We sell radio-controlled toys to ages 12 and up, and our range lacks a small camera quadcopter that can be flown indoors and after dark. We need one with a lit guard ring round its rotors, together with its hand-held remote.

1. Volume: 100,000 sets a year. Factory cost: at most 16 euros a set, without packaging.
2. The craft, ready to fly, must lie in a tray of 340 x 340 x 85 mm. The remote gets 140 x 100 x 50 mm.
3. Craft and remote, each with its cells, weigh 240 g together.
4. The craft runs on one 3.7 V lithium cell, charged outside it on the USB lead that we already pack, which fits a two-pole BT2.0 plug. A hover takes 22 W and lasts 0.12 hours.
5. The pilot sees live video on a phone, which the remote must hold in view. Phones are 65 to 75 mm wide and weigh up to 250 g.
6. Control must reach 50 m in the open.
7. It will hit walls and furniture, and fall 1 m on to a hard floor. The rotors must not strike a wall that the craft flies against.
8. The light must show from every side.
9. The craft's cell is changed by hand. The remote takes AAA cells (IEC LR03, 10.5 x 44.5 mm) behind a door that opens only with a tool.
10. A broken rotor blade must be replaceable at home with a small screwdriver.
11. A jammed rotor must not burn out its motor.

The maker is an ordinary toy factory with its own plastics shop and assembly lines. Its regular suppliers do sheet metal, turned and milled parts, castings, wire and springs, rubber, die-cut parts, printed prototypes, circuit boards, motors and cells.

## Design

## What 22 W has to lift

The sized pieces add up to about 156 g for the craft, so each of four rotors carries 39 g, or 0.38 N, in a hover. The other cases are a fall on one leg, a push on the ring, and a 250 g phone on the remote.

The ideal power of a rotor is T^1.5 / √(2ρA). Real propellers of this size need about twice that.

| Choice | Option | Worked at the brief's limits | Result |
|---|---|---|---|
| Rotor | 55 mm, straight on the motor | 3.1 W ideal each, about 25 W at four shafts | over 22 W before any motor loss |
| | **113 mm, geared** | 1.5 W ideal each, about 12 W at four shafts | leaves 10 W for losses, light and video, which take about 11 W |
| Motor | brushless | six switches each, 24 in all | loses on cost |
| | **brushed coreless** | one switch and one diode each | taken |
| Guard | a hoop round each rotor | 4 x 2π x 61 = 1,530 mm of rim | more mass and four lights |
| | **one ring round all** | 2π x 146 = 920 mm | taken, with one light strip |

The cost aim decides the motor.

## Four rotors inside one ring

The rotor axes stand 85 mm from the middle, so neighbours are 120.2 mm apart and their tips pass with 7.2 mm between them. A tip reaches 141.5 mm from the middle. The ring's inner face is at 145.8 mm, which leaves 4.3 mm.

The ring is a 0.9 mm wall, 12.5 mm high. Between its four top clips a 3 mm flange runs along the lower edge. It stiffens the ring and carries the light strip. I estimate that a push of about 7.5 N brings the ring to the blades; this is to be tested.

Body roof, arm roofs and pod roofs are one moulding. All four drives, the struts and the flight board hang from it, so one moulding ties the four pods together.

## A drive that hides in the leg

The motor, 8.5 x 20 mm, stands shaft up inside the leg, 14 mm inboard of the rotor. One spur stage of module 0.4 with 11 and 59 teeth fills that distance and gives 5.36 to 1. Eleven teeth would be undercut, so the pinion is shifted by 0.35, since (17 - 11) / 17 = 0.35.

| | Needed at the rotor | Given |
|---|---|---|
| Hover, 5,500 rpm | 5.0 mN m | 6.7 mN m at the rated 2.3 A |
| Full throttle, one rotor | as much as there is | 8.5 mN m at 2.9 A |

The motor gives 3.7 V / 5,550 rad/s = 0.67 mN m per ampere. I multiply by 5.36 and allow 0.82 for losses. One rotor at full throttle lifts an estimated 69 g on a full cell and 57 g at 3.7 V. Four would lift about 1.7 and 1.4 times the weight after 4% lost on arms and pods, but the battery plug doesn't carry the current for that. The limit worked out below leaves about 1.35 and 1.25 times.

The 2 mm steel shaft runs in two flanged bronze bushes, with their seats 19.2 mm apart in an acetal carrier. Its head pulls up against the lower bush, so lift never loads the pressed-on wheel. At rest the wheel's hub lies on the upper bush.

## Pieces, materials and what the moulds ask

At 100,000 sets a year the plastic pieces are moulded. Carrier, motor cover and strut are the same at all four corners, so one mould design serves each.

| Pieces | Material, process | Why, and what it asks of the shape |
|---|---|---|
| Body shells, top cover, camera housing, strip clip, doors, remote shells and grips, keys, stick caps, holder back and jaw | ABS, injection moulded | stiff, takes thread-forming screws; 0.75° of draft on most walls, hooks cored through windows |
| Visor | PC, injection moulded | a dark panel on the nose; gated on a hidden tab |
| Motor covers, ring, propellers | PP, injection moulded | bend in a knock; the ring's clips and flanges alternate, so it needs no slides |
| Struts, pinions | PA6, injection moulded | tough; the pinion runs on a different plastic |
| Carriers, wheels, hub sleeves, holder arm | acetal, injection moulded | low friction, holds press fits; the arm's legs can bend farther than in ABS |
| Feet | TPE, injection moulded | soft; the barb strips out of the mould |
| Jaw pads | rubber, pressed | grip on the phone |
| Rotor shafts | stainless steel, headed and ground | head and thinner knurled end without turning |
| Jaw spring | music wire, coiled | long travel in a 5 mm channel |
| Boards | FR4, soldered | |
| Barometer's foam | foam, die-cut | |

Motors, bushes, cells, connectors, switches, stick modules, light strip, camera, Wi-Fi board, hinge pins and screws are bought.

## Current, wires and a jammed rotor

Four motors at 1.8 A and a duty of 0.8, with 0.56 A for the rest, take 6.3 A. Over 0.12 hours that is 0.76 Ah from a cell of 0.85 Ah. The cell, 25 x 41 x 9.7 mm, lies in a belly bay.

Full throttle would take about 12 A, and the battery plug is rated at 9 A, so the controller lowers the four duties together until the total is 9 A. At 3.7 V that leaves (9 - 0.56) x 3.7 / 4 = 7.8 W a motor. A hover takes 1.8 x 0.8 x 3.7 = 5.3 W: 1.6 W heats the winding and grows with the square of the lift, and 3.7 W turns the rotor and grows with the lift to the power of 1.5. So 7.8 W lifts about 1.25 times the weight, and the 8.9 W of a full cell about 1.35 times.

Motor leads run through the hollow arms to 3 A plugs. Light and Wi-Fi take 0.25 A each and have 2 A plugs on the board. The light's pair follows the front left arm to a socket inside the strut, so the ring comes off without soldering. Each motor's current passes a shunt, and the controller cuts all four when one draws over 4 A times its duty for 0.2 s, which leaves a rotor time to start. The winding has 1.6 W / (1.8 A)² = 0.49 ohm, so at 3.7 V a jammed motor draws about 7.5 A times its duty, and a turning one 1.8 A at 0.8. A fixed 4 A would miss a jam at half throttle, and also four jammed rotors at once, which the 9 A limit holds to about 4 A each. Control is by a 2.4 GHz radio with a wire aerial at both ends. The video aerial lies in the nose, clear of cell and flight board.

## A remote that holds a phone

The holder folds flat over the remote's face and opens to 150°, with a click every 30°. A phone 75 mm wide has its middle about 48 mm from the hinge, so it asks 2.45 N x 48 mm, or about 120 N mm, at worst. In ABS the detent would give an estimated 210 to 300 N mm, but the arm's spring legs would yield, so the arm is acetal. That is about 1.2 times as stiff, while its friction of about 0.2 in place of 0.35 leaves 0.69 of the hold on flanks of 50°. I therefore estimate the detent at 170 to 250 N mm.

The spring's rate is 0.22 N/mm. On a phone of 72 mm it is compressed by 23.6 mm and presses with 5 N. Three AAA cells lie behind a door with a captive screw.

## Order of assembly and service

1. Press the bushes into each carrier, slide in the shaft, press the wheel on it, and press in the motor with its pinion.
2. Lay visor, button and top cover in the upper shell, turn it over and screw in the flight board.
3. At each pod, fit drive, strut, and motor cover with its foot.
4. Fit camera and Wi-Fi board to the lower shell, plug in and close.
5. Fit cell and door.
6. Dress the ring with its strip, screw it to the struts and plug it in.
7. Press on the sleeves, and screw on the propellers.
8. Build the remote from its front shell backward.

A propeller comes off with one screw. A thumb frees the belly door.

## Check against the brief

The model that follows doesn't yet have the changes to ring and blades asked for below; both must be settled before it is released.

| Need | Verdict |
|---|---|
| 100,000 a year | the processes suit it: what isn't bought is moulded, headed, coiled, die-cut or soldered, and only the shaft's journal is ground; mould cavities for 400,000 of each pod piece are to be worked out |
| 16 euros | not costed, which quotes for all pieces must settle before release; served by brushed motors, shared moulds, and screws straight into plastic |
| Craft in 340 x 340 x 85 | met: 300 x 301 x 75 over the strip's clip and the hubs |
| Remote in 140 x 100 x 50 | met: 120 x 87 x 43 over the thumb sticks, holder folded |
| 240 g together | **missed**: about 274 g estimated, 156 and 118, before the ring is changed; I know no cheap way to take off 34 g, so will the buyer allow them and what the ring adds? |
| 22 W, 0.12 h, BT2.0 | the plug fits; power just missed on paper, 6.3 A x 3.7 V = 23 W, and a heavier ring raises it, so will the buyer allow this too? Time to be tested |
| Live video; phones of 65 to 75 mm, 250 g | width met: 82 mm between the pads' hooks when open, 51 mm between the pads when shut; picture and hold to be tested |
| 50 m of control | to be tested |
| Falls of 1 m | to be tested, as are knocks against walls and furniture |
| Rotors clear of walls | **missed on paper**, and still to be tested: the ring stands outside the tips, but 7.5 N x 4.3 mm / 2 = 16 mJ, a bump at about 0.45 m/s, presses it on to them. It must be stiffer or stand farther out, for which the tray leaves 19 mm a side; the gap has to be worked out for flying speed, and costs mass |
| Light from every side | met: the strip runs right round |
| Cell by hand, AAA door by tool | met: a thumb latch on the one, a screw on the other; three LR03 take 2 x 11 + 10.5 = 32.5 mm of the bay's 33.6, and 44.5 of the 48.6 mm between contacts |
| Blade replaced at home | met: one screw |
| Jammed rotor | to be tested |

Weak spots, all still open:

- The mass is over, which is for the buyer to accept. Craft walls are already 0.8 to 1.15 mm, and motors, cell and strip weigh what they weigh.
- Held to 9 A for the battery plug's sake, the craft lifts only about 1.25 times its weight on a cell at 3.7 V, and a heavier ring takes from that. Whether it still climbs and steers well enough is to be tested; if not, it must get lighter, or the buyer allow a stronger plug.
- The ring is open above and below, so it doesn't keep fingers off the blades. Their edges must be so round and soft that they don't cut a dummy finger at full speed; if that test fails, the ring needs grids, which cost mass and lift.
- The holder's spring legs are short and strain by about 4% at each click, so they need a cycling test, and must be longer if they fail it. ABS yields before that, which is why the arm is acetal.
- The pads' hooks reach about 8 mm past the holder's face. A thicker phone is held by friction alone; if one slips in the test of hold, lips and hooks must reach farther.

design.py (build123d, millimetres) builds the pieces and their assembly, and ends with product, the parts list, where each made piece names the folder of its shop programs. Its other words: bodies: what moves as one, the first standing still; joins: how the copies of a body hold; joints: a tree, each at 0 in the pose drawn; after: joints that move first; holds_by: the pair that keeps a setting, or hand, or load; lifted: off the floor for this move; stops: copies that meet at the end of a range; couples: gears, screws, belts and cables; followers: pushed along until they touch; springs: their two ends; cables: drawn only; order: each copy with the way it comes from, and how far; show: about six seconds of the product at work; beside: lies by the product; in_place: wound, tied or threaded where it sits; limbs: a latch, tab or flap that bends as part of its piece; yearly: how many are made in a year; spec: the ratings, loads, sizes and flows of such a product; turn: leaves its place by turning; aside: pushed off its place meanwhile; drives: what moves each axis; balances: it walks, flies, swims or balances. Part 1 of 3:

FILE: design.py
"""Toy camera quadcopter with a lit guard ring, and its remote. The nose points to -y; the craft's left is +x."""

import math
from functools import cache

from build123d import *


# ---------------------------------------------------------------- sizes: the craft
WALL, PANEL, LEG_WALL = 1.0, 1.15, 0.8  # the craft's shells; its top cover, visor, camera housing and clip; its motor covers
DRAFT, SHUT_OFF = 0.75, 3  # of walls; of openings that the two halves of a mould make between them
ROUND = WALL / 2  # of inside corners, where two walls meet; the roots of short ribs have half of it
SEAM = 44  # where upper and lower mouldings meet
GAP = 0.1  # at seams, so that the screw bosses seat first
RIM = SEAM - GAP
ROTOR_R = 85
ARM_ANGLES = {"front left": 315, "front right": 225, "rear right": 135, "rear left": 45}
TURNS = {"front left": -1, "front right": 1, "rear right": -1, "rear left": 1}  # 1: anticlockwise from above

# thread-forming screws 1.4
SCREW_D, SCREW_SHORT, SCREW_LONG = 1.4, 5, 6
PILOT_R, CLEAR_R, HEAD_ROOM_R, BOSS_R = 0.55, 0.85, 1.55, 1.6
FLOOR = 1.2  # under a screw's head
PILOT_DEPTH = 4.5

# body: an egg, above and below the seam. Height, then how full its side, nose and tail are (2 is an ellipse)
BODY_HALF, BODY_NOSE, BODY_TAIL = 35.3, 43.5, 50
CROWN = (18, 1.95, 2.05, 3.9)
BELLY = (-23, 2.3, 2.35, 2.3)
TAIL_PLAN = [(0.95, 0.29), (0.78, 0.58), (0.54, 0.85), (0.34, 0.96)]  # shares of half width and tail length
BODY_LEAN = 0.03
VISOR_PLAN = [(0, -26.9), (6, -25.9), (12.3, -22.8), (16.3, -19.4), (19.5, -17.3), (22.5, -17.7), (24.2, -20.2), (22, -24.2), (16.5, -29.9), (8, -34.6), (0, -35.9)]
COVER_PLAN = [(0, 44), (7, 42.5), (12.5, 37.5), (16.5, 29), (19.7, 17), (21, 4), (20.5, -8), (18.3, -19), (13, -26.5), (7, -30), (0, -31)]
COVER_VENTS, COVER_VENT = (27, 34.3), (15.5, 4.5)
SEAT_WINDOWS = [(0, 35, 23), (-11, 19, 21), (30.5, 19, 17)]  # y, width, length
SEAT_SPRUE = (0, 12.5)  # on the bar between two windows
VISOR_SCREW, VISOR_FOOT = (0, -31), 51
COVER_TAB, VISOR_TAB, GATE_TAB_W, GATE_TAB_PLAY = COVER_PLAN[0][1], VISOR_PLAN[-1][1], 2.4, 0.3  # y of the edges under which each has a tab, which keys it to the shell and is gated on its end
BUTTON_R, BUTTON_TOP, BUTTON_COLLAR, BUTTON_PLAY = 7.4, 62.3, 59.6, 0.15
BUTTON_KEY, KEY_LIFT = (0, 8.5), 0.3  # KEY_LIFT: between a key that lies on its switch and the shell above it
LIP_TOP = SEAM + 1.2

# arms, and the pods in their own frame: the rotor's axis is z, and +x points outward
ARM_PROFILE = [(8.6, 32), (7.1, 39), (6.2, 46), (5.6, 55), (5.3, 66)]  # radius, distance from the middle
ARM_END = 50.5  # the lower shell meets the motor cover
ARM_SCREW, ARM_SPIGOT, COVER_SCREW, COVER_SPIGOT, SPIGOT_DEPTH = 47, 40.3, 58.5, 41.9, 1  # the bosses to either side of that joint: distance from the middle, and lower end
TONGUE_HALF, TONGUE_Z = 3.5, (ARM_SPIGOT + SPIGOT_DEPTH, 42.8)  # the motor cover's eye on the inner boss
ARM_WEB = (37, 63.5, 43.1)  # from, to, lower edge
ARM_BOSS, COVER_BOSS, ARM_JOINT = ARM_SCREW - ROTOR_R, COVER_SCREW - ROTOR_R, ARM_END - ROTOR_R  # the same in the pod's frame
ARM_BLEND, LOBE_BLEND = 3, 1.5
POD_R = 20
POD_TOP = (53.6, 51, 7)  # middle, shoulder, corner radius
POD_BOTTOM = (31, 32.4, 11.4)
POD_HOLE_R = 3.8
LOBE_R, LOBE_TOP = 9.6, (51.7, 51.3, 5)
LEG_PROFILE = [(LOBE_R, SEAM), (9.1, 39), (8, 33), (7.5, 26), (7.2, 18), (6.7, 10), (5.5, 4)]
LEG_SLOT = (4, 20.5, 30.5)  # width, bottom, top
FOOT_R, FOOT_H, FOOT_STEM_R = 5.3, 4, 2.5
BIG_VENT, SMALL_VENT = (5.4, 0.6, 12, 1.5), (2.4, 0.55, 4.3, 0.95)  # place and radius of the inner end, then of the outer
BIG_VENTS, SMALL_VENT_ANGLES = 8, (93, 137, 223, 267)
POD_SCREWS, CARRIER_SCREW = [(0, 14.8), (0, -14.8)], (-11.6, -10)
POD_LIPS = (45, -45, 125, -125)

# drive
MODULE, PINION_TEETH, WHEEL_TEETH, SHIFT, BACKLASH = 0.4, 11, 59, 0.35, 0.08
RATIO = WHEEL_TEETH / PINION_TEETH
MOTOR_X = -MODULE * (PINION_TEETH + WHEEL_TEETH) / 2
MOTOR_D, MOTOR_L, MOTOR_SHAFT_D, MOTOR_SHAFT_L = 8.5, 20, 1, 5  # coreless motor 8.5 x 20
MOTOR_TIGHT, BUSH_TIGHT, KNURL_TIGHT, LIGHT_TIGHT = 0.1, 0.05, 0.04, 0.03  # plastic pressed on metal, on the diameter; in acetal 1.2, 1.3 and 2.3 %
DECK = 40  # the carrier's underside and the motor's face
DECK_TOP = DECK + FLOOR
SLEEVE_R, SLEEVE_BOTTOM, MOTOR_SEAT, MOTOR_BAND = 5.2, 33.6, 2.8, 3  # the motor's seat is a straight land, then a drafted band that still grips
TUBE_R, TUBE_BOTTOM, TUBE_RIB_R = 3, 22, 4.3
WEB_X, WEB_BOTTOM = -5.7, 25
FOOT_WIDTH, LEAD_FORK = 4.8, (7.5, 1.2, 36.2)  # of the carrier's three feet; the fork for the light's leads: y, gap, lower end
BUSH_BORE, BUSH_D, BUSH_L, BUSH_FLANGE_D, BUSH_FLANGE_T = 2.05, 4, 3, 5, 0.5  # flanged sintered bush 2 x 4 x 3
END_PLAY = 0.2
SHAFT_D, KNURL_D, SHAFT_HEAD_D, SHAFT_HEAD_T = 2, 1.8, 3.4, 0.7
SHAFT_BOTTOM = TUBE_BOTTOM - BUSH_FLANGE_T - END_PLAY
SHAFT_STEP, SHAFT_TOP = DECK_TOP + BUSH_FLANGE_T + END_PLAY, 60.5
WHEEL_Z, WHEEL_FACE, WHEEL_HUB_R, WHEEL_HUB_TOP = 42.3, 2.4, 2.2, 46.5
PINION_Z, PINION_FACE = 41.6, 3.4
COLLAR_R, COLLAR_BOTTOM, COLLAR_TOP = 3.3, 52.3, 56.3
KEY_R, KEY_FLATS, KEY_TOP = 2.7, 4.4, 67

# propeller: the leading edge lies toward +y of a blade along +x
HUB_R, HUB_BOTTOM, HUB_TOP, HUB_RECESS_R = 4, 56.5, 75, 2.9
BLADES, BLADE_TIP, BLADE_LEAD = 3, 56.5, 3.9
BLADE_TIP_TRAIL, BLADE_HEEL, BLADE_CORNER = -9.4, (16.3, -14.9), 2.6
BLADE_CHORD = (5, -5.5, -16)  # the three places across the blade at which its heights are given
BLADE_ROWS = [(-1, (74.3, 73.2, 66.6), 1.6), (18, (74.4, 72.7, 66.6), 1.05), (58, (74.9, 71.7, 67.2), 0.8)]  # radius, heights, thickness

# struts (pod's frame): x, half width, rim, crown. They are channels, open below
STRUT_ROWS = [(13.1, 3.8, 42.5, 48), (19, 3.8, 42.5, 48), (24.5, 3.8, 42.55, 48.05), (30, 3.8, 42.8, 48.25), (35.5, 3.8, 43.15, 48.5), (40.5, 3.8, 43.6, 48.9), (44.5, 3.8, 44.3, 49.8),
              (47.5, 3.9, 45.4, 52), (50, 4.1, 47.1, 55.6), (52.2, 4.6, 49.5, 59.8), (54.4, 5.3, 52.5, 63.5), (56.8, 5.9, 55.8, 65.8), (59.4, 6.3, 58.6, 66.6), (62, 6.4, 60.4, 66.6)]
STRUT_SCREW, TAB_SCREW, TAB_TOP, TAB_HALF = 15.7, 58, 61.2, 3.6
STRUT_SEAT = STRUT_ROWS[0][2] + FLOOR  # the upper shell's boss ends here
LIGHT_PLUG, LIGHT_PLUG_AT = (4, 2.8, 7), (33, 44.2, 3)  # in-line socket, 1.0 pitch: width, height, length; x, z and slope of its mouth
STRUT_CLIPS = [(22, 43, 1.15), (27.5, 43, 3.96), (31, 43.2, 3.96), (43, 44.6, 1.15), (50, 48.5, 1.15)]  # pairs of ribs that pinch this socket and its leads: x, lower edge, gap
LEAD_NOTCH = ((1.3, 2.7), 41.2)  # the leads' way out of the motor cover: y, floor

# guard ring and light strip
RING_R, RING_WALL, RING_BOTTOM, RING_TOP, RING_DRAFT = 145.8, 0.9, 62, 74.5, 0.8
RING_OUT, CLIP_SPAN, CLIP_LIP, CLIP_SLANT = 150, 26.6, 71.7, 20
FLANGE_R, FLANGE_TOP, FLANGE_HALF = 149.7, 63.2, 76.2  # from clip to clip, it stiffens the ring and carries the strip; half its chord
STRIP_R, STRIP_T, STRIP_TOP, STRIP_BEAD = 147, 1.9, 73.3, (149.9, 64.5)  # the bead: radius, top
LEDGE_W, LEDGE_R, LEDGE_NOTCH = 16, 148.3, (4.2, 1.4)  # under the flange at each strut; y and width of the notch for the strip's lead
STRIP_CLIP_W, STRIP_CLIP_TOP = 12.5, 66.8
RING_PAD, CLIP_BARB, CLIP_ROOM = (0.6, 67.5, 15), (0.6, 5), 0.25  # inside the ring: thickness, top, width; the clip's barb over it: depth, width; the room between them
CLIP_CATCH = RING_PAD[1] + CLIP_ROOM

# camera
CAMERA_R, CAMERA_Y, CAMERA_Z, CAMERA_TILT, CAMERA_BACK = 7, -33, 22.5, 10, -20.5
CAMERA_EARS, CAMERA_SEAT = [(-10.6, -27), (10.6, -27)], 34
LENS_R, LENS_L, SENSOR, SENSOR_FACE = 3.9, 4, (8.4, 3.2), -3.5

# battery bay and door
BAY_HALF, BAY_FRONT, BAY_REAR, BAY_ROOF, BAY_WINDOW = 16, -18, 28, 37.9, (12.7, -6)
BATTERY, BATTERY_AT, BATTERY_STOPS = (25, 41, 9.7), (-2.5, 6.8, 27.8), (-7, 7)  # pouch cell 952540
DIVIDER_X, BT_PLUG, BT_Y, BT_Z = 12.6, (3.4, 7, 6.2), 10, 33.6  # BT2.0 plug and socket
BT_X, LEAD_D, LEAD_SLOT = (DIVIDER_X + BAY_HALF) / 2, 1.5, (-11.7, -13.4)  # 22 AWG silicone wire, and where the slot in the bay's roof grips each
DOOR_PLAY, DOOR_AXIS, DOOR_PIN, DOOR_KNUCKLE, DOOR_OPEN = 0.2, (30, 21.8), (1.5, 16, 2.6), (1.8, 9.6), 105  # the pin: diameter, length, length of its knurl
PIN_KNURL, PIN_SEAT, PIN_PLAY = 0.1, 0.03, 0.2  # a hinge pin's knurl, its seats and its running bore, each over its diameter
DOOR_REST, DOOR_STOPS = 27.3, [(-13.4, -16.3), (13.4, -16.3)]
LATCH_Y, LATCH_W, LATCH_T, LATCH_ROOT, LATCH_TIP, LATCH_BEND = -15, 8, 1.3, 36.4, 18.8, 5  # the leg hangs from the bay's roof; y is its rear face
LATCH_BARB, LATCH_LEDGE, LATCH_PLAY = (1, 6), 21.5, 0.15  # depth and width; its square face, on which the door lies
WIFI, WIFI_AT = (20, 30), (-1, 6)
VIDEO_AERIAL, VIDEO_AERIAL_AT, VIDEO_AERIAL_RIBS = (1.13, 31), (-35, 42.4), (-9.5, 9.5)  # coaxial cable, and the length of its bared core; y and z of that, in the nose

# flight board
BOARD, BOARD_T, BOARD_Z = (36, 40), 1.0, 48
BOARD_TOP = BOARD_Z + BOARD_T
BOARD_HOLES = [(x, y) for x in (-15, 15) for y in (-17, 17)]
SOCKET_PITCH, SOCKET_PINS = 9.5, 11.75  # of the rows; x of the pins
SOCKETS = {"front left": (1, -1), "front right": (-1, -1), "rear right": (-1, 1), "rear left": (1, 1), "light": (1, 0), "camera": (-1, 0)}  # side, row
BATTERY_PADS = [(9, -17), (4.4, -17)]
BAROMETER, AERIAL, AERIAL_TURN = (-7, -8), (0, 18), 10  # the aerial passes beside the top cover's tab
FOAM, FOAM_CORNER = (6, 6, 3), 1
PH = (5.9, 7.6, 4.8)  # JST PH side-entry socket, two poles at 2.0: width, length, height
EH = (7.5, 8.2, 4.2)  # JST EH side-entry socket, two poles at 2.5
PH_PITCH, PH_PINS, EH_PITCH, EH_PINS, PLUG_PROUD = 2, 6.25, 2.5, 6.7, 2
TACT, TACT_H, TACT_TRAVEL = (3.9, 2.9, 1.5), 2, 0.2  # tact switch 3.9 x 2.9 x 2
SIDE_TACT, SIDE_STEM = (3.5, 2.9, 1.35), (1.7, 0.65)  # side-push tact switch EVQP7C, and its stem's width and length

# ---------------------------------------------------------------- sizes: the remote, in its own frame (z out of its face, the seam on z = 0)
REMOTE_AT, REMOTE_TILT = (-3, -200, 42.15), 45
R_WALL, R_FACE, R_BACK = 1.3, 10, -18.5  # depths
R_ROUND, R_RIB_ROUND, FOOT_DIP = R_WALL / 2, 0.3, 0.03  # of inside corners; of the roots of ribs; how far a mound's rounded foot dips under the skin
# half the outline: x, y, and how far the edge rolls in
R_PLAN = [(0, 29.5, 4), (12, 29.6, 4), (22, 30.6, 4), (32, 32.2, 5), (40, 30.6, 6), (46, 26, 7), (50.5, 19.3, 7.5), (55, 8, 8), (58.3, -4, 8.5), (59.8, -20, 9), (59, -34, 9), (55.3, -44, 8),
          (48.3, -47.6, 8), (41, -44, 8), (36.2, -37.4, 6), (31, -32.7, 3.5), (24, -30.9, 3), (12, -29.8, 3), (0, -29.6, 3)]
GRIP_EDGE = [(61, -2), (57.5, -4.3), (52.8, -8.3), (49.4, -15), (46.8, -23), (41, -29), (34.5, -31.9), (29, -33)]
STICKS = {"left": (-35.2, 10.3), "right": (29.7, -14.8)}
PADS = {"left": (-30.3, -17.3), "right": (33.7, 12.5)}
STICK_MOUND, PAD_MOUND, MOUND_TOP = (15.5, 13), (13.5, 11.6), 13  # radius at the foot and on top
STICK_PIVOT, STICK_TILT, STICK_SKIRT_R, STICK_LEVER = 6, 25, 12.7, (1.5, 19.5)
THUMB_R, THUMB_TOP, THUMB_NOTCHES, NECK_R = 8.3, 24, 20, 3
KEY_MIDDLE_R, KEY_RING, KEY_RIB, KEY_PITCH, KEYS_TOP = 3, (4.7, 9.5), 1.9, 7, 14.5
KEY_SPOTS = [(0, 0), (KEY_PITCH, 0), (0, KEY_PITCH), (-KEY_PITCH, 0), (0, -KEY_PITCH)]
KEY_PLAY = 0.2
KEY_GUIDE, KEY_GUIDE_PLAY, KEY_FLANGE, KEY_STEM = 8.9, 0.1, 0.55, 1.4  # the pads' keys are guided down to this height
ROUND_KEY, ROUND_KEY_R, ROUND_KEY_TOP = (-17.5, -2.7), 3.4, 12.3
BUZZER, BUZZER_HOLES = (17.5, 4.2), (1, 0.7, 3)  # middle hole, outer holes, their distance
SHOULDER_OUT = [(22.7, 31.8), (24.6, 34.2), (31, 35.1), (37, 34.4), (41.5, 32.8), (43.3, 29.8)]
SHOULDER_IN = [(43.3, 29.8), (40, 31.6), (32, 33.2), (22.7, 31.8)]
SHOULDER_NECK, SHOULDER_H, SHOULDER_BACK, SHOULDER_STOP = (25, 39.5), 5.8, 24.4, 25.8
SHOULDER_SWITCH, SHOULDER_HOLLOW = (33, 25.8), (27.1, 32)  # the stem's tip, behind the middle of the cap
CHEEK_PLAN, CHEEK_LEANS = [(12.7, 40), (12.7, 22), (18.8, 25.5), (15.8, 40)], (DRAFT, 4, 3.5)  # of the holder's hinge, at the seam
CHEEK_CORE = ((14, 15.1), (30.4, 36))
NOTCH_HALF, NOTCH_FLOOR, NOTCH_ENDS = 11.3, 1.3, (17.2, -24.6)  # for the folded holder's lips
R_LIPS = (5, 7, 10, 13)  # points of the outline

# phone holder
HOLDER_HALF, HOLDER_END, HOLDER_Z, HOLDER_SET, HOLDER_OPEN = 12.5, -29.7, (10.3, 17.9), 120, 150
HOLDER_AXIS = (34.2, sum(HOLDER_Z) / 2)
HOLDER_KNUCKLE = (HOLDER_Z[1] - HOLDER_Z[0]) / 2
HOLDER_BLOCK, BLOCK_CORNER, HOLDER_PIN = (8.75, 27), 1.2, (2, 32, 3)  # half width and start; the pin: diameter, length, length of its knurl
LEG_X, LEG_ROOT, LEG_FILLET, LEG_BEND, CHANNEL_END = 9.55, HOLDER_BLOCK[1] - 0.3, 0.7, 4.4, 19  # the arm's two legs spring inward
DETENT_X, DETENT_CREST, DETENT_FLANK, DETENT_STEP, DETENT_RELIEF = HOLDER_HALF - 0.55, 0.3, 40, 30, 2.2
CHANNEL = (HOLDER_Z[0] + R_WALL, HOLDER_Z[1] - R_WALL)
HOLDER_SCREWS, HOLDER_LIP, LIP_TIP = [(-8.3, -4), (8.3, -4)], 25, 1.55
JAW_T, JAW_RAILS, JAW_TAIL, JAW_TRAVEL = 2, (2.5, 3.95), 23.5, 34.5
JAW_PAD, JAW_PAD_HOOK = (16, 8.2, 0.9), (4.6, 2.4)  # rubber on both lips; toward the tip it swells into a hook of this length and thickness
SPRING_D, SPRING_WIRE, SPRING_COILS, SPRING_FREE, SPRING_SEAT = 4.7, 0.45, 24.5, 52, -26  # 0.22 N/mm: 5 N on a phone of 72

# inside the remote
R_SCREW, R_PILOT_R, R_CLEAR_R, R_HEAD_R, R_BOSS_R, R_FLOOR = (2.2, 8), 0.85, 1.25, 2.35, 2.2, 1.5
R_BOARD_T = 1.0
R_BOARD = [(-20, 26.5), (-41, 27.5), (-47, 19), (-53, 0), (-53, -8), (-46, -12), (-42, -25), (-36, -28.6), (-22, -28), (-19, -27), (19, -27), (22, -28), (36, -28.6), (42, -25), (46, -12), (53, -8), (53, 0), (47, 19), (41, 27.5), (20, 26.5)]
R_SHELL_SCREWS = [(x, y) for x, y in ((16.8, 21), (-16.8, 21), (16.3, -23.5), (-16.3, -23.5))]
R_BOARD_SCREWS = [(-49, -4), (49, -4)]
GRIP_SCREWS = [(49.5, -36), (53.5, -20)]
R_SOCKET, R_AERIAL = (-38, -10.5), (-13.5, 14.9)
CELL_D, CELL_L, CELL_PITCH, CELL_Z = 10.3, 44.3, 11, -11.1  # IEC LR03
CELL_BAY, CELL_FLOOR, CONTACT_WALL = (28.2, 16.8), -5.7, (24.9, 26.1, -15.6)  # half sizes; the wall's faces and free edge
CONTACT_T, CONTACT_PIP = 0.3, 0.6
CELL_DOOR, CELL_DOOR_SCREW, DOOR_TONGUES = (29, -17.6, 24.4), (0, 19.8), (-7, 7)  # half width, lower and upper edge
CELL_SCREW_SEAT = R_BACK + 2  # the head lies under the door's face
DOOR_SCREW, DOOR_SCREW_NECK, DOOR_SCREW_HOLE = (2.2, 10), (1.6, 5), 1.85  # captive: its thread cuts through the hole once, and then stays behind it
CELL_BOSS = (CELL_SCREW_SEAT + R_WALL, CELL_SCREW_SEAT + DOOR_SCREW[1] + 1)


# ---------------------------------------------------------------- features and bodies that several pieces share
def taper(height, angle=DRAFT):
    return abs(height) * math.tan(math.radians(angle))


def polar(radius, angle):
    return radius * math.cos(math.radians(angle)), radius * math.sin(math.radians(angle))


class Post(BasePartObject):
    """A drafted boss or core pin along z, with this radius at its free end."""

    def __init__(self, radius, free, root, draft=DRAFT, mode=Mode.ADD):
        plane, high = Plane((0, 0, free), x_dir=(1, 0, 0), z_dir=(0, 0, root - free)), abs(root - free)
        super().__init__(Solid.make_cone(radius, radius + taper(high, draft), high, plane) if draft else Solid.make_cylinder(radius, high, plane), mode=mode)


class Rib(BasePartObject):
    """A drafted block along z, which spans xs and ys at its free end."""

    def __init__(self, xs, ys, free, root, draft=DRAFT, mode=Mode.ADD):
        (x0, x1), (y0, y1) = sorted(xs), sorted(ys)
        ends = [Wire.make_polygon([(x0 - e, y0 - e, z), (x1 + e, y0 - e, z), (x1 + e, y1 + e, z), (x0 - e, y1 + e, z)]) for z, e in ((free, 0), (root, taper(root - free, draft)))]
        super().__init__(Solid.make_loft(ends, ruled=True), mode=mode)


class Tub(BasePartObject):
    """A drafted block like Rib, rounded along its four sides and round its free end."""

    def __init__(self, xs, ys, free, root, radius, draft=DRAFT, mode=Mode.ADD):
        block = Rib(xs, ys, free, root, draft, mode=Mode.PRIVATE).solid()
        super().__init__(block.fillet(radius, [e for e in block.edges() if abs(e.center().Z - root) > 0.01]), mode=mode)


class Teardrop(BaseSketchObject):
    """Two circles on the x axis and their common tangents."""

    def __init__(self, x0, r0, x1, r1, mode=Mode.ADD):
        s = (r1 - r0) / (x1 - x0)
        a, b, c, d = [(x - r * s, side * r * math.sqrt(1 - s * s)) for x, r, side in ((x0, r0, 1), (x1, r1, 1), (x1, r1, -1), (x0, r0, -1))]
        super().__init__(Face(Wire([Edge.make_line(a, b), Edge.make_three_point_arc(b, (x1 + r1, 0), c), Edge.make_line(c, d), Edge.make_three_point_arc(d, (x0 - r0, 0), a)])), mode=mode)


class SpurGear(BaseSketchObject):
    """Involute teeth of 20 degrees, the first on +x."""

    def __init__(self, teeth, shift, mode=Mode.ADD):
        angle, pitch = math.radians(20), MODULE * teeth / 2
        base, tip, root = pitch * math.cos(angle), pitch + MODULE * (1 + shift), pitch - MODULE * (1.25 - shift)
        thick = MODULE * (math.pi / 2 + 2 * shift * math.tan(angle)) - BACKLASH / 2
        involute = lambda a: math.tan(a) - a
        half = lambda r: math.degrees(thick / 2 / pitch + involute(angle) - involute(math.acos(min(base / r, 1))))
        flank, edges = (root, (max(root, base) + tip) / 2, tip), []
        for k in range(teeth):
            at = 360 * k / teeth
            up, down = [polar(r, at - half(r)) for r in flank], [polar(r, at + half(r)) for r in flank[::-1]]
            edges += [Edge.make_three_point_arc(*up), Edge.make_line(up[2], down[0]), Edge.make_three_point_arc(*down), Edge.make_line(down[2], polar(root, at + 360 / teeth - half(root)))]
        super().__init__(Face(Wire(edges)), mode=mode)


def hook_core(half, wall, depth, face, window):
    """The steel that forms a hook's square face, on a wall at y = wall, and the window through which it gets there."""
    side, back = taper(window - face, SHUT_OFF), math.copysign(taper(window - face, 0.6), depth)
    ends = ((face, half, wall, wall + depth), (window, half + side, wall - back, wall + depth + math.copysign(side, depth)))
    return Solid.make_loft([Wire.make_polygon([(-x, y0, z), (x, y0, z), (x, y1, z), (-x, y1, z)]) for z, x, y0, y1 in ends], ruled=True)


def power_mark(radius, line):
    """A sunk ring and bar that the finger feels, open toward -y."""
    with BuildSketch() as mark:
        Circle(radius)
        Circle(radius - line, mode=Mode.SUBTRACT)
        with Locations((0, -0.77 * radius)):
            Rectangle(0.77 * radius, 0.77 * radius, mode=Mode.SUBTRACT)
        with Locations((0, -0.6 * radius)):
            SlotOverall(radius, 0.25 * radius, rotation=90)
    return mark.sketch


def outline(half, grow=0.0, z=0.0, start=0):
    """A closed curve through the points of its +x half and their mirror images, grown outward (by one size, or one for each point)."""
    grows = list(grow) if isinstance(grow, (list, tuple)) else [grow] * len(half)
    points = [Vector(p[0], p[1], z) for p in half] + [Vector(-p[0], p[1], z) for p in half[-2:0:-1]]
    grows += grows[-2:0:-1]
    points, grows, steps, moved = points[start:] + points[:start], grows[start:] + grows[:start], [0.0], []
    for before, here, after, more in zip(points[-1:] + points, points, points[1:] + points[:1], grows):
        along = ((here - before).normalized() + (after - here).normalized()).normalized()
        moved.append(here + Vector(-along.Y, along.X) * more)
        steps.append(steps[-1] + (after - here).length)
    return Wire([Edge.make_spline(moved, periodic=True, parameters=steps)])


def prism(half, grow, z0, z1):
    return Solid.extrude(Face(outline(half, grow, z0)), (0, 0, z1 - z0))


@cache
def egg(form, inset=0.0):
    """The body's crown or belly, from the seam on, less inset all round."""
    height, *fullness = form
    rise, levels = abs(height) - inset, []
    steps = [0, 0.8, 1.7, 2.8, 3.9, 5, 6, 7, 8, 9, 10]
    for k in range(13):
        u = math.sin(math.radians(88.5 * k / 12))
        half, nose, tail = ((size - inset - BODY_LEAN * u * rise) * (1 - u**n) ** (1 / n) for size, n in zip((BODY_HALF, BODY_NOSE, BODY_TAIL), fullness))
        side = [(half * a, tail * b) for a, b in TAIL_PLAN[::-1]] + [(half * c, -nose * s) for c, s in (polar(1, a) for a in range(0, 90, 18))]
        plan = [(0, tail), *side, (0, -nose), *[(-x, y) for x, y in side[::-1]], (0, tail)]
        across = Vector(1.1 * side[0][0] / steps[1], 0)
        z = SEAM + math.copysign(u * rise, height)
        levels.append(Wire([Edge.make_spline([Vector(x, y, z) for x, y in plan], [across, across], parameters=steps + [20 - s for s in steps[-2::-1]], scale=False)]))
    return Solid.make_loft(levels)


def dome(radius, form, inset, x=0.0):
    """Half a pod or a motor lobe, from the seam on."""
    middle, shoulder, corner = form
    drop = math.copysign(inset, middle - SEAM)
    with BuildPart() as half:
        with BuildSketch(Plane.XZ):
            with BuildLine():
                FilletPolyline((2, middle - drop), (radius - inset - 0.3, shoulder - drop), (radius - inset, SEAM), radius=corner - inset)
                Polyline((radius - inset, SEAM), (0, SEAM), (0, middle - drop), (2, middle - drop))
            make_face()
        revolve(axis=Axis.Z, revolution_arc=360)
    return half.part.solid().rotate(Axis.Z, 0 if x == 0 else 20).translate((x, 0, 0))


@cache
def arm(side, inset=0.0):
    """The upper (1) or lower (-1) half of an arm, in the pod's frame."""
    rows = [(far - ROTOR_R, radius - inset) for radius, far in ARM_PROFILE]
    with BuildPart() as half:
        with BuildSketch(Plane.XY.offset(SEAM)):
            with BuildLine():
                Spline(*rows)
                Polyline(rows[-1], (rows[-1][0], 0), (rows[0][0], 0), rows[0])
            make_face()
        revolve(axis=Axis((0, 0, SEAM), (side, 0, 0)), revolution_arc=180)
    return half.part.solid()


@cache
def leg(inset=0.0):
    rows = [(radius - inset, z) for radius, z in LEG_PROFILE[:-1]] + [(LEG_PROFILE[-1][0] - 0.75 * inset, FOOT_H + inset)]
    with BuildPart() as whole:
        with BuildSketch(Plane.XZ):
            with BuildLine():
                Spline(*rows)
                Polyline(rows[-1], (0, rows[-1][1]), (0, SEAM), rows[0])
            make_face()
        revolve(axis=Axis.Z)
    return whole.part.solid().translate((MOTOR_X, 0, 0))


def creases(solid, near):
    """The edges, off the seam, at which two bodies run into each other."""
    return [e for e in solid.edges().filter_by(GeomType.BSPLINE) if abs(e.position_at(0.5).Z - SEAM) > 0.5 and near(e)]


@cache
def limb(side, inset=0.0):
    """Pod, motor lobe and arm above (1) or below (-1) the seam."""
    with BuildPart() as half:
        add(dome(POD_R, POD_TOP if side > 0 else POD_BOTTOM, inset))
        add(dome(LOBE_R, LOBE_TOP, inset, MOTOR_X) if side > 0 else leg(inset))
        add(arm(side, inset))
        if not inset:
            fillet(creases(half.part, lambda e: e.position_at(0.5).X < MOTOR_X - 0.7 * LOBE_R), LOBE_BLEND)
    return half.part.solid()


PODS = {name: Rot(0, 0, angle) * Pos(ROTOR_R, 0, 0) for name, angle in ARM_ANGLES.items()}


@cache
def hull(side, inset=0.0):
    """The upper shell's body with its four limbs (1), or the lower shell's with its arms (-1)."""
    with BuildPart() as half:
        add(egg(CROWN if side > 0 else BELLY, inset))
        with Locations(*PODS.values()):
            add(limb(1, inset) if side > 0 else arm(-1, inset))
        if not inset:
            fillet(creases(half.part, lambda e: 30 < math.hypot(*tuple(e.position_at(0.5))[:2]) < ARM_SCREW), ARM_BLEND)
    return half.part.solid()


def arch(x, half, rim, crown):
    """A half ellipse across x, closed by its chord."""
    bow = Edge.make_spline([Vector(x, half * c, rim + (crown - rim) * s) for c, s in (polar(1, 22.5 * k) for k in range(9))], [Vector(0, -0.04, 1), Vector(0, -0.04, -1)], parameters=list(range(9)))
    return Wire([bow, Edge.make_line(bow @ 1, bow @ 0)])


@cache
def strut_body(inset=0.0):
    rows = []
    for before, (x, half, rim, crown), after in zip(STRUT_ROWS[:1] + STRUT_ROWS, STRUT_ROWS, STRUT_ROWS[1:] + STRUT_ROWS[-1:]):
        slope = (after[3] - before[3]) / (after[0] - before[0])
        rows.append([x, half - inset, rim - inset, crown - inset * math.hypot(1, slope)])
    rows[0][0] -= inset
    rows[-1][0] += inset
    return Solid.make_loft([arch(*row) for row in rows])


def strut_mouth(play):
    """The opening in a pod's wall that a strut plugs into."""
    _, half, rim, crown = STRUT_ROWS[0]
    return Solid.extrude(Face(arch(POD_R - 3.5, half + play, rim - play, crown + play)), (4.5, 0, 0))


def ring_radius(z):
    """The ring's inner face, which opens upward by its draft."""
    return RING_R + taper(z - RING_BOTTOM, RING_DRAFT)


def turned(points, arc=360, about=0):
    """A closed (radius, z) outline, turned through arc to both sides of the direction about."""
    with BuildPart() as ring:
        with BuildSketch(Plane.XZ.rotated((0, 0, about - arc / 2))):
            with BuildLine():
                Polyline(*points, close=True)
            make_face()
        revolve(axis=Axis.Z, revolution_arc=arc)
    return ring.part.solid()


LENS = Plane((0, CAMERA_Y, CAMERA_Z), x_dir=(1, 0, 0), z_dir=(0, *polar(-1, CAMERA_TILT)))  # +z looks out of the lens
LENS_HOLE = Plane(LENS.offset(-PANEL / 2).origin, z_dir=(0, -1, 0))


# ---------------------------------------------------------------- the craft: shells
def cover_seat(inset):
    """The room that top cover and visor take above the crown's skin less inset."""
    with BuildPart() as seat:
        add(prism(COVER_PLAN, GAP, SEAM + 2, HUB_TOP))
        add(prism(VISOR_PLAN, GAP, SEAM + 2, HUB_TOP))
        add(egg(CROWN, inset), mode=Mode.SUBTRACT)
    return seat.part


CUPS = [(at, BOARD_TOP + 1, 1) for at in BOARD_HOLES] + [(VISOR_SCREW, VISOR_FOOT, FLOOR)]  # place, seat, floor
POD_BOSSES = [(at, DECK_TOP) for at in (*POD_SCREWS, CARRIER_SCREW)] + [((STRUT_SCREW, 0), STRUT_SEAT), ((ARM_BOSS, 0), ARM_SPIGOT), ((COVER_BOSS, 0), COVER_SPIGOT)]  # place, lower end


def gate_tab(y, foot, play=0.0):
    """A tab from a panel's edge at y down to foot, grown by play. The panel's outline trims it."""
    half, out = GATE_TAB_W / 2 + play, math.copysign(1, y)
    with BuildPart() as tab:
        Rib((-half, half), (y - 3 * out, y + 3 * out), foot, HUB_TOP, SHUT_OFF)
        Rib((-5, 5), (y - (WALL + play) * out, y + 2 * out), foot, HUB_TOP, mode=Mode.INTERSECT)
    return tab.part


def make_upper_shell():
    with BuildPart() as vents:
        with BuildSketch(Plane.XY.offset(SEAM + 4.6)):
            Circle(POD_HOLE_R)
            with PolarLocations(0, BIG_VENTS, 180 / BIG_VENTS):
                Teardrop(*BIG_VENT)
            with Locations(*[Pos(MOTOR_X, 0) * Rot(0, 0, a) for a in SMALL_VENT_ANGLES]):
                Teardrop(*SMALL_VENT)
        extrude(amount=10)
    with BuildPart() as bosses:  # for the drive, the strut, the motor cover and the lower shell
        for at, z in POD_BOSSES:
            with Locations(at):
                Post(BOSS_R, z, HUB_BOTTOM)
        Rib([far - ROTOR_R for far in ARM_WEB[:2]], (-0.46, 0.46), ARM_WEB[2], HUB_BOTTOM, 0.55)
        add(Solid.make_box(80, 60, 30, Plane((-50, -30, SEAM + 1))).cut(limb(1, WALL / 2)), mode=Mode.SUBTRACT)
        for at, z in POD_BOSSES:
            with Locations(at):
                Post(PILOT_R - 0.03, z + PILOT_DEPTH, z, mode=Mode.SUBTRACT)
    with BuildPart() as ledge:  # carries top cover and visor
        add(prism(COVER_PLAN, GAP + WALL, SEAM + 2, HUB_TOP))
        add(prism(VISOR_PLAN, GAP + WALL, SEAM + 2, HUB_TOP))
        add(egg(CROWN, PANEL + GAP + WALL), mode=Mode.SUBTRACT)
        for at, seat, floor in CUPS:
            with Locations(at):
                Post(BOSS_R + 1.25, seat - floor, HUB_TOP)
    with BuildPart() as room:
        add(hull(1, WALL))
        add(ledge.part, mode=Mode.SUBTRACT)
    with BuildPart() as shell:
        add(hull(1))
        add(room.part, mode=Mode.SUBTRACT)
        add(cover_seat(PANEL + GAP), mode=Mode.SUBTRACT)
        with BuildSketch(Plane.XY.offset(BOARD_TOP)):
            for y, wide, long in SEAT_WINDOWS:
                with Locations((0, y)):
                    RectangleRounded(wide, long, 4)
        extrude(amount=20, mode=Mode.SUBTRACT)
        for plan, y in ((COVER_PLAN, COVER_TAB), (VISOR_PLAN, VISOR_TAB)):  # slots for the panels' tabs
            add(gate_tab(y, BOARD_TOP, GATE_TAB_PLAY) & prism(plan, GAP, SEAM + 2, HUB_TOP), mode=Mode.SUBTRACT)
        for at, seat, floor in CUPS:
            with Locations(at):
                Post(BOSS_R + 0.25, seat, HUB_TOP, mode=Mode.SUBTRACT)
                Post(CLEAR_R, seat + 1, seat - 2, 0, mode=Mode.SUBTRACT)
        with Locations(*PODS.values()):
            add(vents.part, mode=Mode.SUBTRACT)
            add(strut_mouth(GAP), mode=Mode.SUBTRACT)
            add(bosses.part)
    return shell.part


def crown_panel(room, bosses, foot, tab):
    """A piece of the crown's skin with screw bosses and a tab under it."""
    with BuildPart() as hollow:
        add(egg(CROWN, PANEL))
        add(gate_tab(tab, foot), mode=Mode.SUBTRACT)
        with Locations(*bosses):
            Post(BOSS_R, foot, HUB_TOP, mode=Mode.SUBTRACT)
    with BuildPart() as panel:
        add(egg(CROWN))
        add(room, mode=Mode.INTERSECT)
        add(hollow.part, mode=Mode.SUBTRACT)
        with Locations(*bosses):
            Post(PILOT_R, foot + PILOT_DEPTH, foot, 0, mode=Mode.SUBTRACT)
    return panel.part


def make_top_cover():
    room = prism(COVER_PLAN, 0, SEAM + 2, HUB_TOP).cut(prism(VISOR_PLAN, GAP, SEAM, HUB_TOP + 1))
    with BuildPart() as collar:  # guides the button
        Post(BUTTON_R + BUTTON_PLAY + 1.1, BUTTON_COLLAR, HUB_TOP)
        add(egg(CROWN, WALL / 2), mode=Mode.INTERSECT)
    with BuildPart() as cover:
        add(crown_panel(room.solids().sort_by(SortBy.VOLUME)[-1], BOARD_HOLES, CUPS[0][1], COVER_TAB))
        add(collar.part)
        with Locations(BUTTON_KEY):
            Post(0.6, BUTTON_COLLAR - 1.9, BUTTON_COLLAR + 1.7)
        Post(BUTTON_R + BUTTON_PLAY, HUB_TOP, SEAM, 0, mode=Mode.SUBTRACT)
        with Locations(SEAT_SPRUE):  # room for the stub of the shell's sprue
            Post(1.3, SEAM + CROWN[0] - 0.85, BUTTON_COLLAR, 10, mode=Mode.SUBTRACT)
        with BuildSketch(Plane.XY.offset(BUTTON_COLLAR - 5)):
            with Locations(*[(0, y) for y in COVER_VENTS]):
                SlotOverall(*COVER_VENT)
        extrude(amount=10, mode=Mode.SUBTRACT)
    return cover.part


def make_visor():
    with BuildPart() as visor:
        add(crown_panel(prism(VISOR_PLAN, 0, SEAM + 2, HUB_TOP), [VISOR_SCREW], VISOR_FOOT, VISOR_TAB))
    return visor.part


def make_power_button():
    flange = BUTTON_COLLAR - KEY_LIFT
    with BuildPart() as button:
        Post(BUTTON_R - 0.05, BUTTON_TOP, flange, 1)
        fillet(button.edges().group_by(Axis.Z)[-1], 0.5)
        Post(BUTTON_R + 1.3, flange, flange - WALL, 0)
        Post(BUTTON_R - 1.1, BUTTON_TOP - 1.25, flange - WALL, 1, mode=Mode.SUBTRACT)
        Post(1.1, BOARD_TOP + TACT_H, BUTTON_TOP - 1)  # reaches the switch
        with BuildSketch(Plane.XY.offset(flange)):
            with Locations((BUTTON_KEY[0], BUTTON_KEY[1] + 1)):
                SlotCenterToCenter(2, 1.6, rotation=90)
        extrude(amount=-WALL, mode=Mode.SUBTRACT)
        with BuildSketch(Plane.XY.offset(BUTTON_TOP)):
            add(power_mark(5.2, 1.1))
        extrude(amount=-0.25, mode=Mode.SUBTRACT)
    return button.part


def lip(far, depth):
    """A tab inside a wall at x = far, which stands above the seam and centres the upper shell."""
    with BuildPart() as tab:
        Rib((far - WALL - 1.2, far - WALL - 0.25), (-1.5, 1.5), LIP_TOP, RIM - 1)
        Rib((far - WALL - 1.3, far - 0.5), (-1.6, 1.6), RIM, RIM - depth)
    return tab.part


def bay(grow, top):
    return Tub((-BAY_HALF - grow, BAY_HALF + grow), (BAY_FRONT - grow, BAY_REAR + grow), top, SEAM + BELLY[0] - 4, ROUND + grow, mode=Mode.PRIVATE)


def camera_opening(grow):
    return Rib((-CAMERA_R - grow, CAMERA_R + grow), (CAMERA_Y - 2 - grow, CAMERA_BACK + grow), SEAM + BELLY[0] - 4, CAMERA_SEAT + 2, 0, mode=Mode.PRIVATE)


def latch_window():
    return hook_core(LATCH_BARB[1] / 2, LATCH_Y - 0.05, 2.2, LATCH_LEDGE, BAY_ROOF + 2)


def make_lower_shell():
    with BuildPart() as inside:
        with Locations(*CAMERA_EARS):
            Post(BOSS_R, CAMERA_SEAT, SEAM + BELLY[0])
        with Locations(*[pod * Pos(ARM_BOSS, 0) for pod in PODS.values()]):
            Post(BOSS_R + WALL + 0.1, TONGUE_Z[0], SEAM - 10)
        (cable, _), (y, z) = VIDEO_AERIAL, VIDEO_AERIAL_AT
        for x in VIDEO_AERIAL_RIBS:
            Rib((x - 0.55, x + 0.55), (-BODY_NOSE, y + 1.8), z + 0.9, SEAM + BELLY[0], 0.5)
        Rib((-15, 15), (y - (cable - LIGHT_TIGHT) / 2, y + (cable - LIGHT_TIGHT) / 2), z - cable / 2, SEAM, 0, mode=Mode.SUBTRACT)
    with BuildPart() as room:
        add(hull(-1, WALL))
        add(bay(WALL, BAY_ROOF + WALL), mode=Mode.SUBTRACT)
        fillet(room.edges(Select.NEW), ROUND)
        add(inside.part, mode=Mode.SUBTRACT)
    with BuildPart() as lips:
        for angle, far in ((0, BODY_HALF), (180, BODY_HALF), (90, BODY_TAIL), (270, BODY_NOSE)):
            with Locations(Rot(0, 0, angle)):
                add(lip(far - 0.1, 10))
        add(Solid.make_box(120, 120, 30, Plane((-60, -60, RIM - 30.5))).cut(egg(BELLY, WALL / 2)), mode=Mode.SUBTRACT)
    with BuildPart() as lugs:  # carry the door's pin
        y, z = DOOR_AXIS
        for side in (-1, 1):
            with BuildSketch(Plane.YZ.offset(side * (DOOR_KNUCKLE[1] / 2 + DOOR_PLAY))):
                with Locations(Pos(y, z) * Rot(0, 0, 90)):
                    Teardrop(0, 2, 4, 2.15)
            extrude(amount=side * 2.8)
        add(egg(BELLY, WALL / 2), mode=Mode.SUBTRACT)
    with BuildPart() as latch:  # the door lies on a square barb; a thumb pushes the tab under it toward the nose, with 3 to 6 N
        front, barb = LATCH_Y - LATCH_T, LATCH_Y + LATCH_BARB[0]
        with BuildSketch(Plane.YZ):
            Polygon((front, LATCH_LEDGE), (front + 0.05, LATCH_TIP), (LATCH_Y - 0.35, LATCH_TIP), (barb, LATCH_LEDGE - 0.6), (barb, LATCH_LEDGE), align=None)
        extrude(amount=LATCH_BARB[1] / 2, both=True)
        Rib((-LATCH_W / 2, LATCH_W / 2), (front, LATCH_Y), LATCH_LEDGE, BAY_ROOF + 0.5)
        Rib((0.1 - LATCH_W / 2, LATCH_W / 2 - 0.1), (BAY_FRONT - 0.2, front), LATCH_ROOT, BAY_ROOF + 0.3)
    with BuildPart() as pocket:
        add(bay(0, BAY_ROOF))
        Rib((DIVIDER_X - WALL, DIVIDER_X), (BT_Y - 9, BT_Y + 6), BT_Z - 2, BAY_ROOF + 0.5, mode=Mode.SUBTRACT)  # plug and socket are tucked in behind this
        fillet(pocket.edges(Select.NEW), ROUND / 2)
        for x, y in DOOR_STOPS:
            Rib((x - 0.5, x + 0.5), (BAY_FRONT - 0.5, y + 0.8), DOOR_REST, BAY_ROOF + 0.5, mode=Mode.SUBTRACT)
            fillet([e for e in pocket.edges(Select.NEW) if abs(e.center().X - x) > 0.4], ROUND / 2)
        for x in BATTERY_STOPS:  # keep the cell off the latch in a crash
            Rib((x - 0.45, x + 0.45), (BAY_FRONT - 0.5, LATCH_Y + LATCH_BARB[0]), BATTERY_AT[2], BAY_ROOF + 0.5, mode=Mode.SUBTRACT)
            fillet(pocket.edges(Select.NEW), ROUND / 2)
    with BuildPart() as shell:
        add(hull(-1))
        add(room.part, mode=Mode.SUBTRACT)
        Rib((-80, 80), (-80, 80), RIM, SEAM + 1, 0, mode=Mode.SUBTRACT)
        with Locations(*PODS.values()):
            Rib((ARM_JOINT - GAP, 0), (-10, 10), SEAM - 10, SEAM, 0, mode=Mode.SUBTRACT)
            with Locations((ARM_BOSS, 0)):
                Post(BOSS_R + GAP, ARM_SPIGOT, SEAM, 6, mode=Mode.SUBTRACT)
                Post(HEAD_ROOM_R, ARM_SPIGOT - FLOOR, SEAM - 10, mode=Mode.SUBTRACT)
                Post(CLEAR_R, SEAM, SEAM - 5, 0, mode=Mode.SUBTRACT)
        add(lips.part)
        add(pocket.part, mode=Mode.SUBTRACT)
        add(camera_opening(0.45), mode=Mode.SUBTRACT)
        with Locations(*CAMERA_EARS):
            Post(PILOT_R, CAMERA_SEAT - PILOT_DEPTH, CAMERA_SEAT, 0, mode=Mode.SUBTRACT)
        add(latch.part)
        add(latch_window(), mode=Mode.SUBTRACT)
        with BuildSketch(Plane.XY.offset(BAY_ROOF)):  # the way of the battery's leads, a slot that grips them, and air for the cell
            with Locations(BAY_WINDOW):
                RectangleRounded(6, 9, 0.5)
            with Locations((BT_X, LEAD_SLOT[1] + 2)):
                SlotCenterToCenter(4, LEAD_D, rotation=90)
            with Locations((-BAY_HALF + 2.7, WIFI_AT[1])):
                SlotOverall(30, 3, rotation=90)
        extrude(amount=2, mode=Mode.SUBTRACT)
        add(lugs.part)
        with BuildSketch(Plane.YZ):
            with Locations(DOOR_AXIS):
                Circle((DOOR_PIN[0] + PIN_SEAT) / 2)
        extrude(amount=DOOR_PIN[1] / 2 + 1, both=True, mode=Mode.SUBTRACT)
    return shell.part


def make_battery_door():
    (y, z), edge, half = DOOR_AXIS, LATCH_Y + LATCH_PLAY, LATCH_W / 2 + 0.6
    with BuildPart() as ribs:
        for x in (-10, 5):
            Rib((x - 0.5, x + 0.5), (edge + 2, 22), DOOR_REST, z - 3)
        Rib((-10, 5), (edge + 2, edge + 3), DOOR_REST, z - 3)
        with Locations(*DOOR_STOPS):
            Post(1, DOOR_REST, z - 3)
    with BuildPart() as hollow:
        add(egg(BELLY, WALL))
        add(ribs.part, mode=Mode.SUBTRACT)
        fillet(hollow.edges(Select.NEW), ROUND)
    with BuildPart() as knuckle:
        with BuildSketch(Plane.YZ):
            with Locations(DOOR_AXIS):
                Circle(DOOR_KNUCKLE[0])
            Polygon((y - 7, z + 1.6), (y - 0.6, z - DOOR_KNUCKLE[0] + 0.11), (y, z + 1), (BAY_REAR - DOOR_PLAY / 2, z + 1.4), (BAY_REAR - DOOR_PLAY / 2, z + 2.6), align=None)
        extrude(amount=DOOR_KNUCKLE[1] / 2, both=True)
    with BuildPart() as door:
        with BuildSketch(Plane.XY.offset(z - 3)):
            with Locations((0, (BAY_FRONT + BAY_REAR) / 2)):
                RectangleRounded(2 * BAY_HALF - DOOR_PLAY, BAY_REAR - BAY_FRONT - DOOR_PLAY, ROUND)
            with Locations((0, BAY_FRONT)):  # a fingernail hooks under this edge, to either side of the latch
                Rectangle(LATCH_W + 12, 4, mode=Mode.SUBTRACT)
                Rectangle(2 * half, 2 * (edge - BAY_FRONT), mode=Mode.SUBTRACT)
        extrude(amount=18)
        add(egg(BELLY), mode=Mode.INTERSECT)
        add(hollow.part, mode=Mode.SUBTRACT)
        add(knuckle.part)
        Rib((0.3 - half, half - 0.3), (edge, edge + 2.4), LATCH_LEDGE + 0.05, LATCH_LEDGE + 1.7, 0)  # a flat land for the barb
        with BuildSketch(Plane.YZ):
            with Locations(DOOR_AXIS):
                Circle((DOOR_PIN[0] + PIN_PLAY) / 2)
        extrude(amount=DOOR_PIN[1] / 2, both=True, mode=Mode.SUBTRACT)
    return door.part


def camera_body(inset, top):
    """The housing's U, under a front that leans with the lens."""
    with BuildPart() as body:
        with BuildSketch(Plane.XZ.offset(-CAMERA_BACK)):
            with Locations(Pos(0, CAMERA_Z) * Rot(0, 0, 90)):
                Teardrop(0, CAMERA_R - inset, 30, CAMERA_R - inset + taper(30, 1))
        extrude(amount=20)
        split(bisect_by=LENS.offset(-inset), keep=Keep.BOTTOM)
        split(bisect_by=Plane((0, CAMERA_BACK - inset, CAMERA_SEAT + FLOOR), z_dir=(0, *polar(1, -2))), keep=Keep.BOTTOM)
        split(bisect_by=Plane.XY.offset(top), keep=Keep.BOTTOM)
    return body.part

def make_camera_housing():
    half, floor, shoulder = SENSOR[0] / 2, -LENS_R - 0.02, SENSOR_FACE + 0.02
    with BuildPart() as cradle:  # the module's square body lies on two ledges, against their shoulders and between two ribs
        with BuildSketch(Plane(LENS.origin, x_dir=LENS.y_dir, z_dir=(1, 0, 0))):
            Polygon((floor, -13), (floor, shoulder), (floor + 1.2, shoulder), (floor + 1.2, 0), (-9, 0), (-9, -13), align=None)
        extrude(amount=CAMERA_R, both=True)
        Rib((1 - half, half - 1), (CAMERA_Y - 5, CAMERA_BACK + 5), CAMERA_Z - CAMERA_R, CAMERA_Z, mode=Mode.SUBTRACT)
        y = LENS.offset(SENSOR_FACE - SENSOR[1] / 2).origin.Y
        for side in (-1, 1):
            Rib((side * (half + 0.1), side * CAMERA_R), (y - 0.5, y + 0.5), CAMERA_Z + half, CAMERA_Z - CAMERA_R, 0.55)
    with BuildPart() as room:
        add(camera_body(PANEL, CAMERA_SEAT + 3))
        add(cradle.part, mode=Mode.SUBTRACT)
    with BuildPart() as housing:
        add(camera_body(0, CAMERA_SEAT + FLOOR))
        fillet(housing.faces().sort_by(Axis.Y)[0].edges().sort_by(Axis.Z)[:-1], 0.9)
        with BuildSketch(Plane.XY.offset(CAMERA_SEAT)):
            with Locations((0, CAMERA_EARS[0][1])):
                SlotCenterToCenter(2 * CAMERA_EARS[1][0], 4.4)
            with Locations(*CAMERA_EARS):
                Circle(CLEAR_R, mode=Mode.SUBTRACT)
        extrude(amount=FLOOR)
        add(room.part, mode=Mode.SUBTRACT)
        with BuildSketch(LENS_HOLE):
            Circle(LENS_R + 0.15)
        extrude(amount=1.6, both=True, mode=Mode.SUBTRACT)
    return housing.part


# ---------------------------------------------------------------- the craft: pods, in their own frame
COVER_CUPS = [(at, DECK, DECK) for at in POD_SCREWS] + [((COVER_BOSS, 0), COVER_SPIGOT, COVER_SPIGOT + SPIGOT_DEPTH)]  # place, seat, top


def leg_slot(side, depth=4):
    wide, bottom, top = LEG_SLOT
    with BuildPart() as slot:
        with BuildSketch(Plane.XZ.offset(-side * 5)):
            with Locations((MOTOR_X, (bottom + top) / 2)):
                SlotOverall(top - bottom, wide, rotation=90)
        extrude(amount=-side * depth, taper=-2)
    return slot.part


def lead_notch():
    return Rib((POD_R - 1.6, POD_R + 1), *LEAD_NOTCH, SEAM, SHUT_OFF, mode=Mode.PRIVATE)


def make_motor_cover():
    _, half, rim, _ = STRUT_ROWS[0]
    with BuildPart() as inside:
        for at, _, top in [*COVER_CUPS, ((STRUT_SCREW, 0), rim, rim)]:  # the last bears the strut's root, round the head of its screw
            with Locations(at):
                Post(HEAD_ROOM_R + LEG_WALL + 0.1, top, POD_BOTTOM[0])
        Rib((ARM_JOINT - 2, ARM_JOINT + WALL), (-8, 8), TONGUE_Z[1], SEAM - 10)  # end wall and keel lead the tongue's pull into the arm
        Rib((ARM_JOINT, COVER_BOSS), (-0.4, 0.4), TONGUE_Z[1], SEAM - 10)
        for side in (-1, 1):  # catch the motor in a crash
            Rib((MOTOR_X - 0.45, MOTOR_X + 0.45), (side * 3.3, side * 8), DECK - MOTOR_L - 0.3, FOOT_H)
    with BuildPart() as room:
        add(limb(-1, LEG_WALL))
        add(inside.part, mode=Mode.SUBTRACT)
    with BuildPart() as lips:
        with Locations(*[Rot(0, 0, a) for a in POD_LIPS]):
            add(lip(POD_R, 8))
        add(Solid.make_cylinder(30, 20, Plane((0, 0, RIM - 20.5))).cut(dome(POD_R, POD_BOTTOM, LEG_WALL / 2)), mode=Mode.SUBTRACT)
    with BuildPart() as cover:
        add(limb(-1))
        add(room.part, mode=Mode.SUBTRACT)
        Rib((-60, 30), (-30, 30), RIM, SEAM + 1, 0, mode=Mode.SUBTRACT)
        Rib((-60, ARM_JOINT), (-15, 15), SEAM, SEAM - 15, mode=Mode.SUBTRACT)
        with BuildSketch(Plane.XY.offset(TONGUE_Z[0])):  # the tongue reaches into the lower shell and ties the arm's lower half together
            with Locations((ARM_BOSS, 0)):
                Circle(TONGUE_HALF)
                Rectangle(ARM_JOINT + WALL / 2 - ARM_BOSS, 2 * TONGUE_HALF, align=(Align.MIN, Align.CENTER))
                Circle(BOSS_R + GAP, mode=Mode.SUBTRACT)
        extrude(amount=TONGUE_Z[1] - TONGUE_Z[0])
        add(lips.part)
        Rib((STRUT_SCREW, POD_R + 1), (-half - GAP, half + GAP), rim, SEAM, SHUT_OFF, mode=Mode.SUBTRACT)
        add(lead_notch(), mode=Mode.SUBTRACT)
        for at, seat, _ in COVER_CUPS:
            with Locations(at):
                Post(HEAD_ROOM_R, seat - FLOOR, POD_BOTTOM[0], mode=Mode.SUBTRACT)
                Post(CLEAR_R, seat, seat - 2, 0, mode=Mode.SUBTRACT)
        with Locations((COVER_BOSS, 0)):
            Post(BOSS_R + GAP / 2, COVER_SPIGOT, SEAM, 3, mode=Mode.SUBTRACT)
        with Locations((STRUT_SCREW, 0)):
            Post(HEAD_ROOM_R, rim, POD_BOTTOM[0], mode=Mode.SUBTRACT)
        with BuildSketch(Plane.XY.offset(POD_BOTTOM[0] - 1)):  # the carrier's tube stands out here
            Circle(TUBE_RIB_R + 0.45)
            with Locations((WEB_X / 2, 0)):
                RectangleRounded(-WEB_X + 0.7, 2, 0.6)
        extrude(amount=3.2, mode=Mode.SUBTRACT)
        with Locations((MOTOR_X, 0)):
            Post(FOOT_STEM_R, FOOT_H, FOOT_H + 2, 0, mode=Mode.SUBTRACT)
        for side in (-1, 1):
            add(leg_slot(side), mode=Mode.SUBTRACT)
    return cover.part


def make_foot_pad():
    top = FOOT_H + LEG_WALL + 0.05
    with BuildPart() as pad:
        with BuildSketch(Plane.XZ):
            with BuildLine():
                FilletPolyline((0, 0), (FOOT_R - 0.3, 0), (FOOT_R, FOOT_H), radius=3.4)
                Polyline((FOOT_R, FOOT_H), (FOOT_STEM_R, FOOT_H), (FOOT_STEM_R, top), (FOOT_STEM_R + 0.55, top), (FOOT_STEM_R + 0.55, top + 0.4), (FOOT_STEM_R - 0.3, top + 2), (1.3, top + 2), (1.2, 2), (0, 2), (0, 0))
            make_face()
        revolve(axis=Axis.Z)
    return pad.part
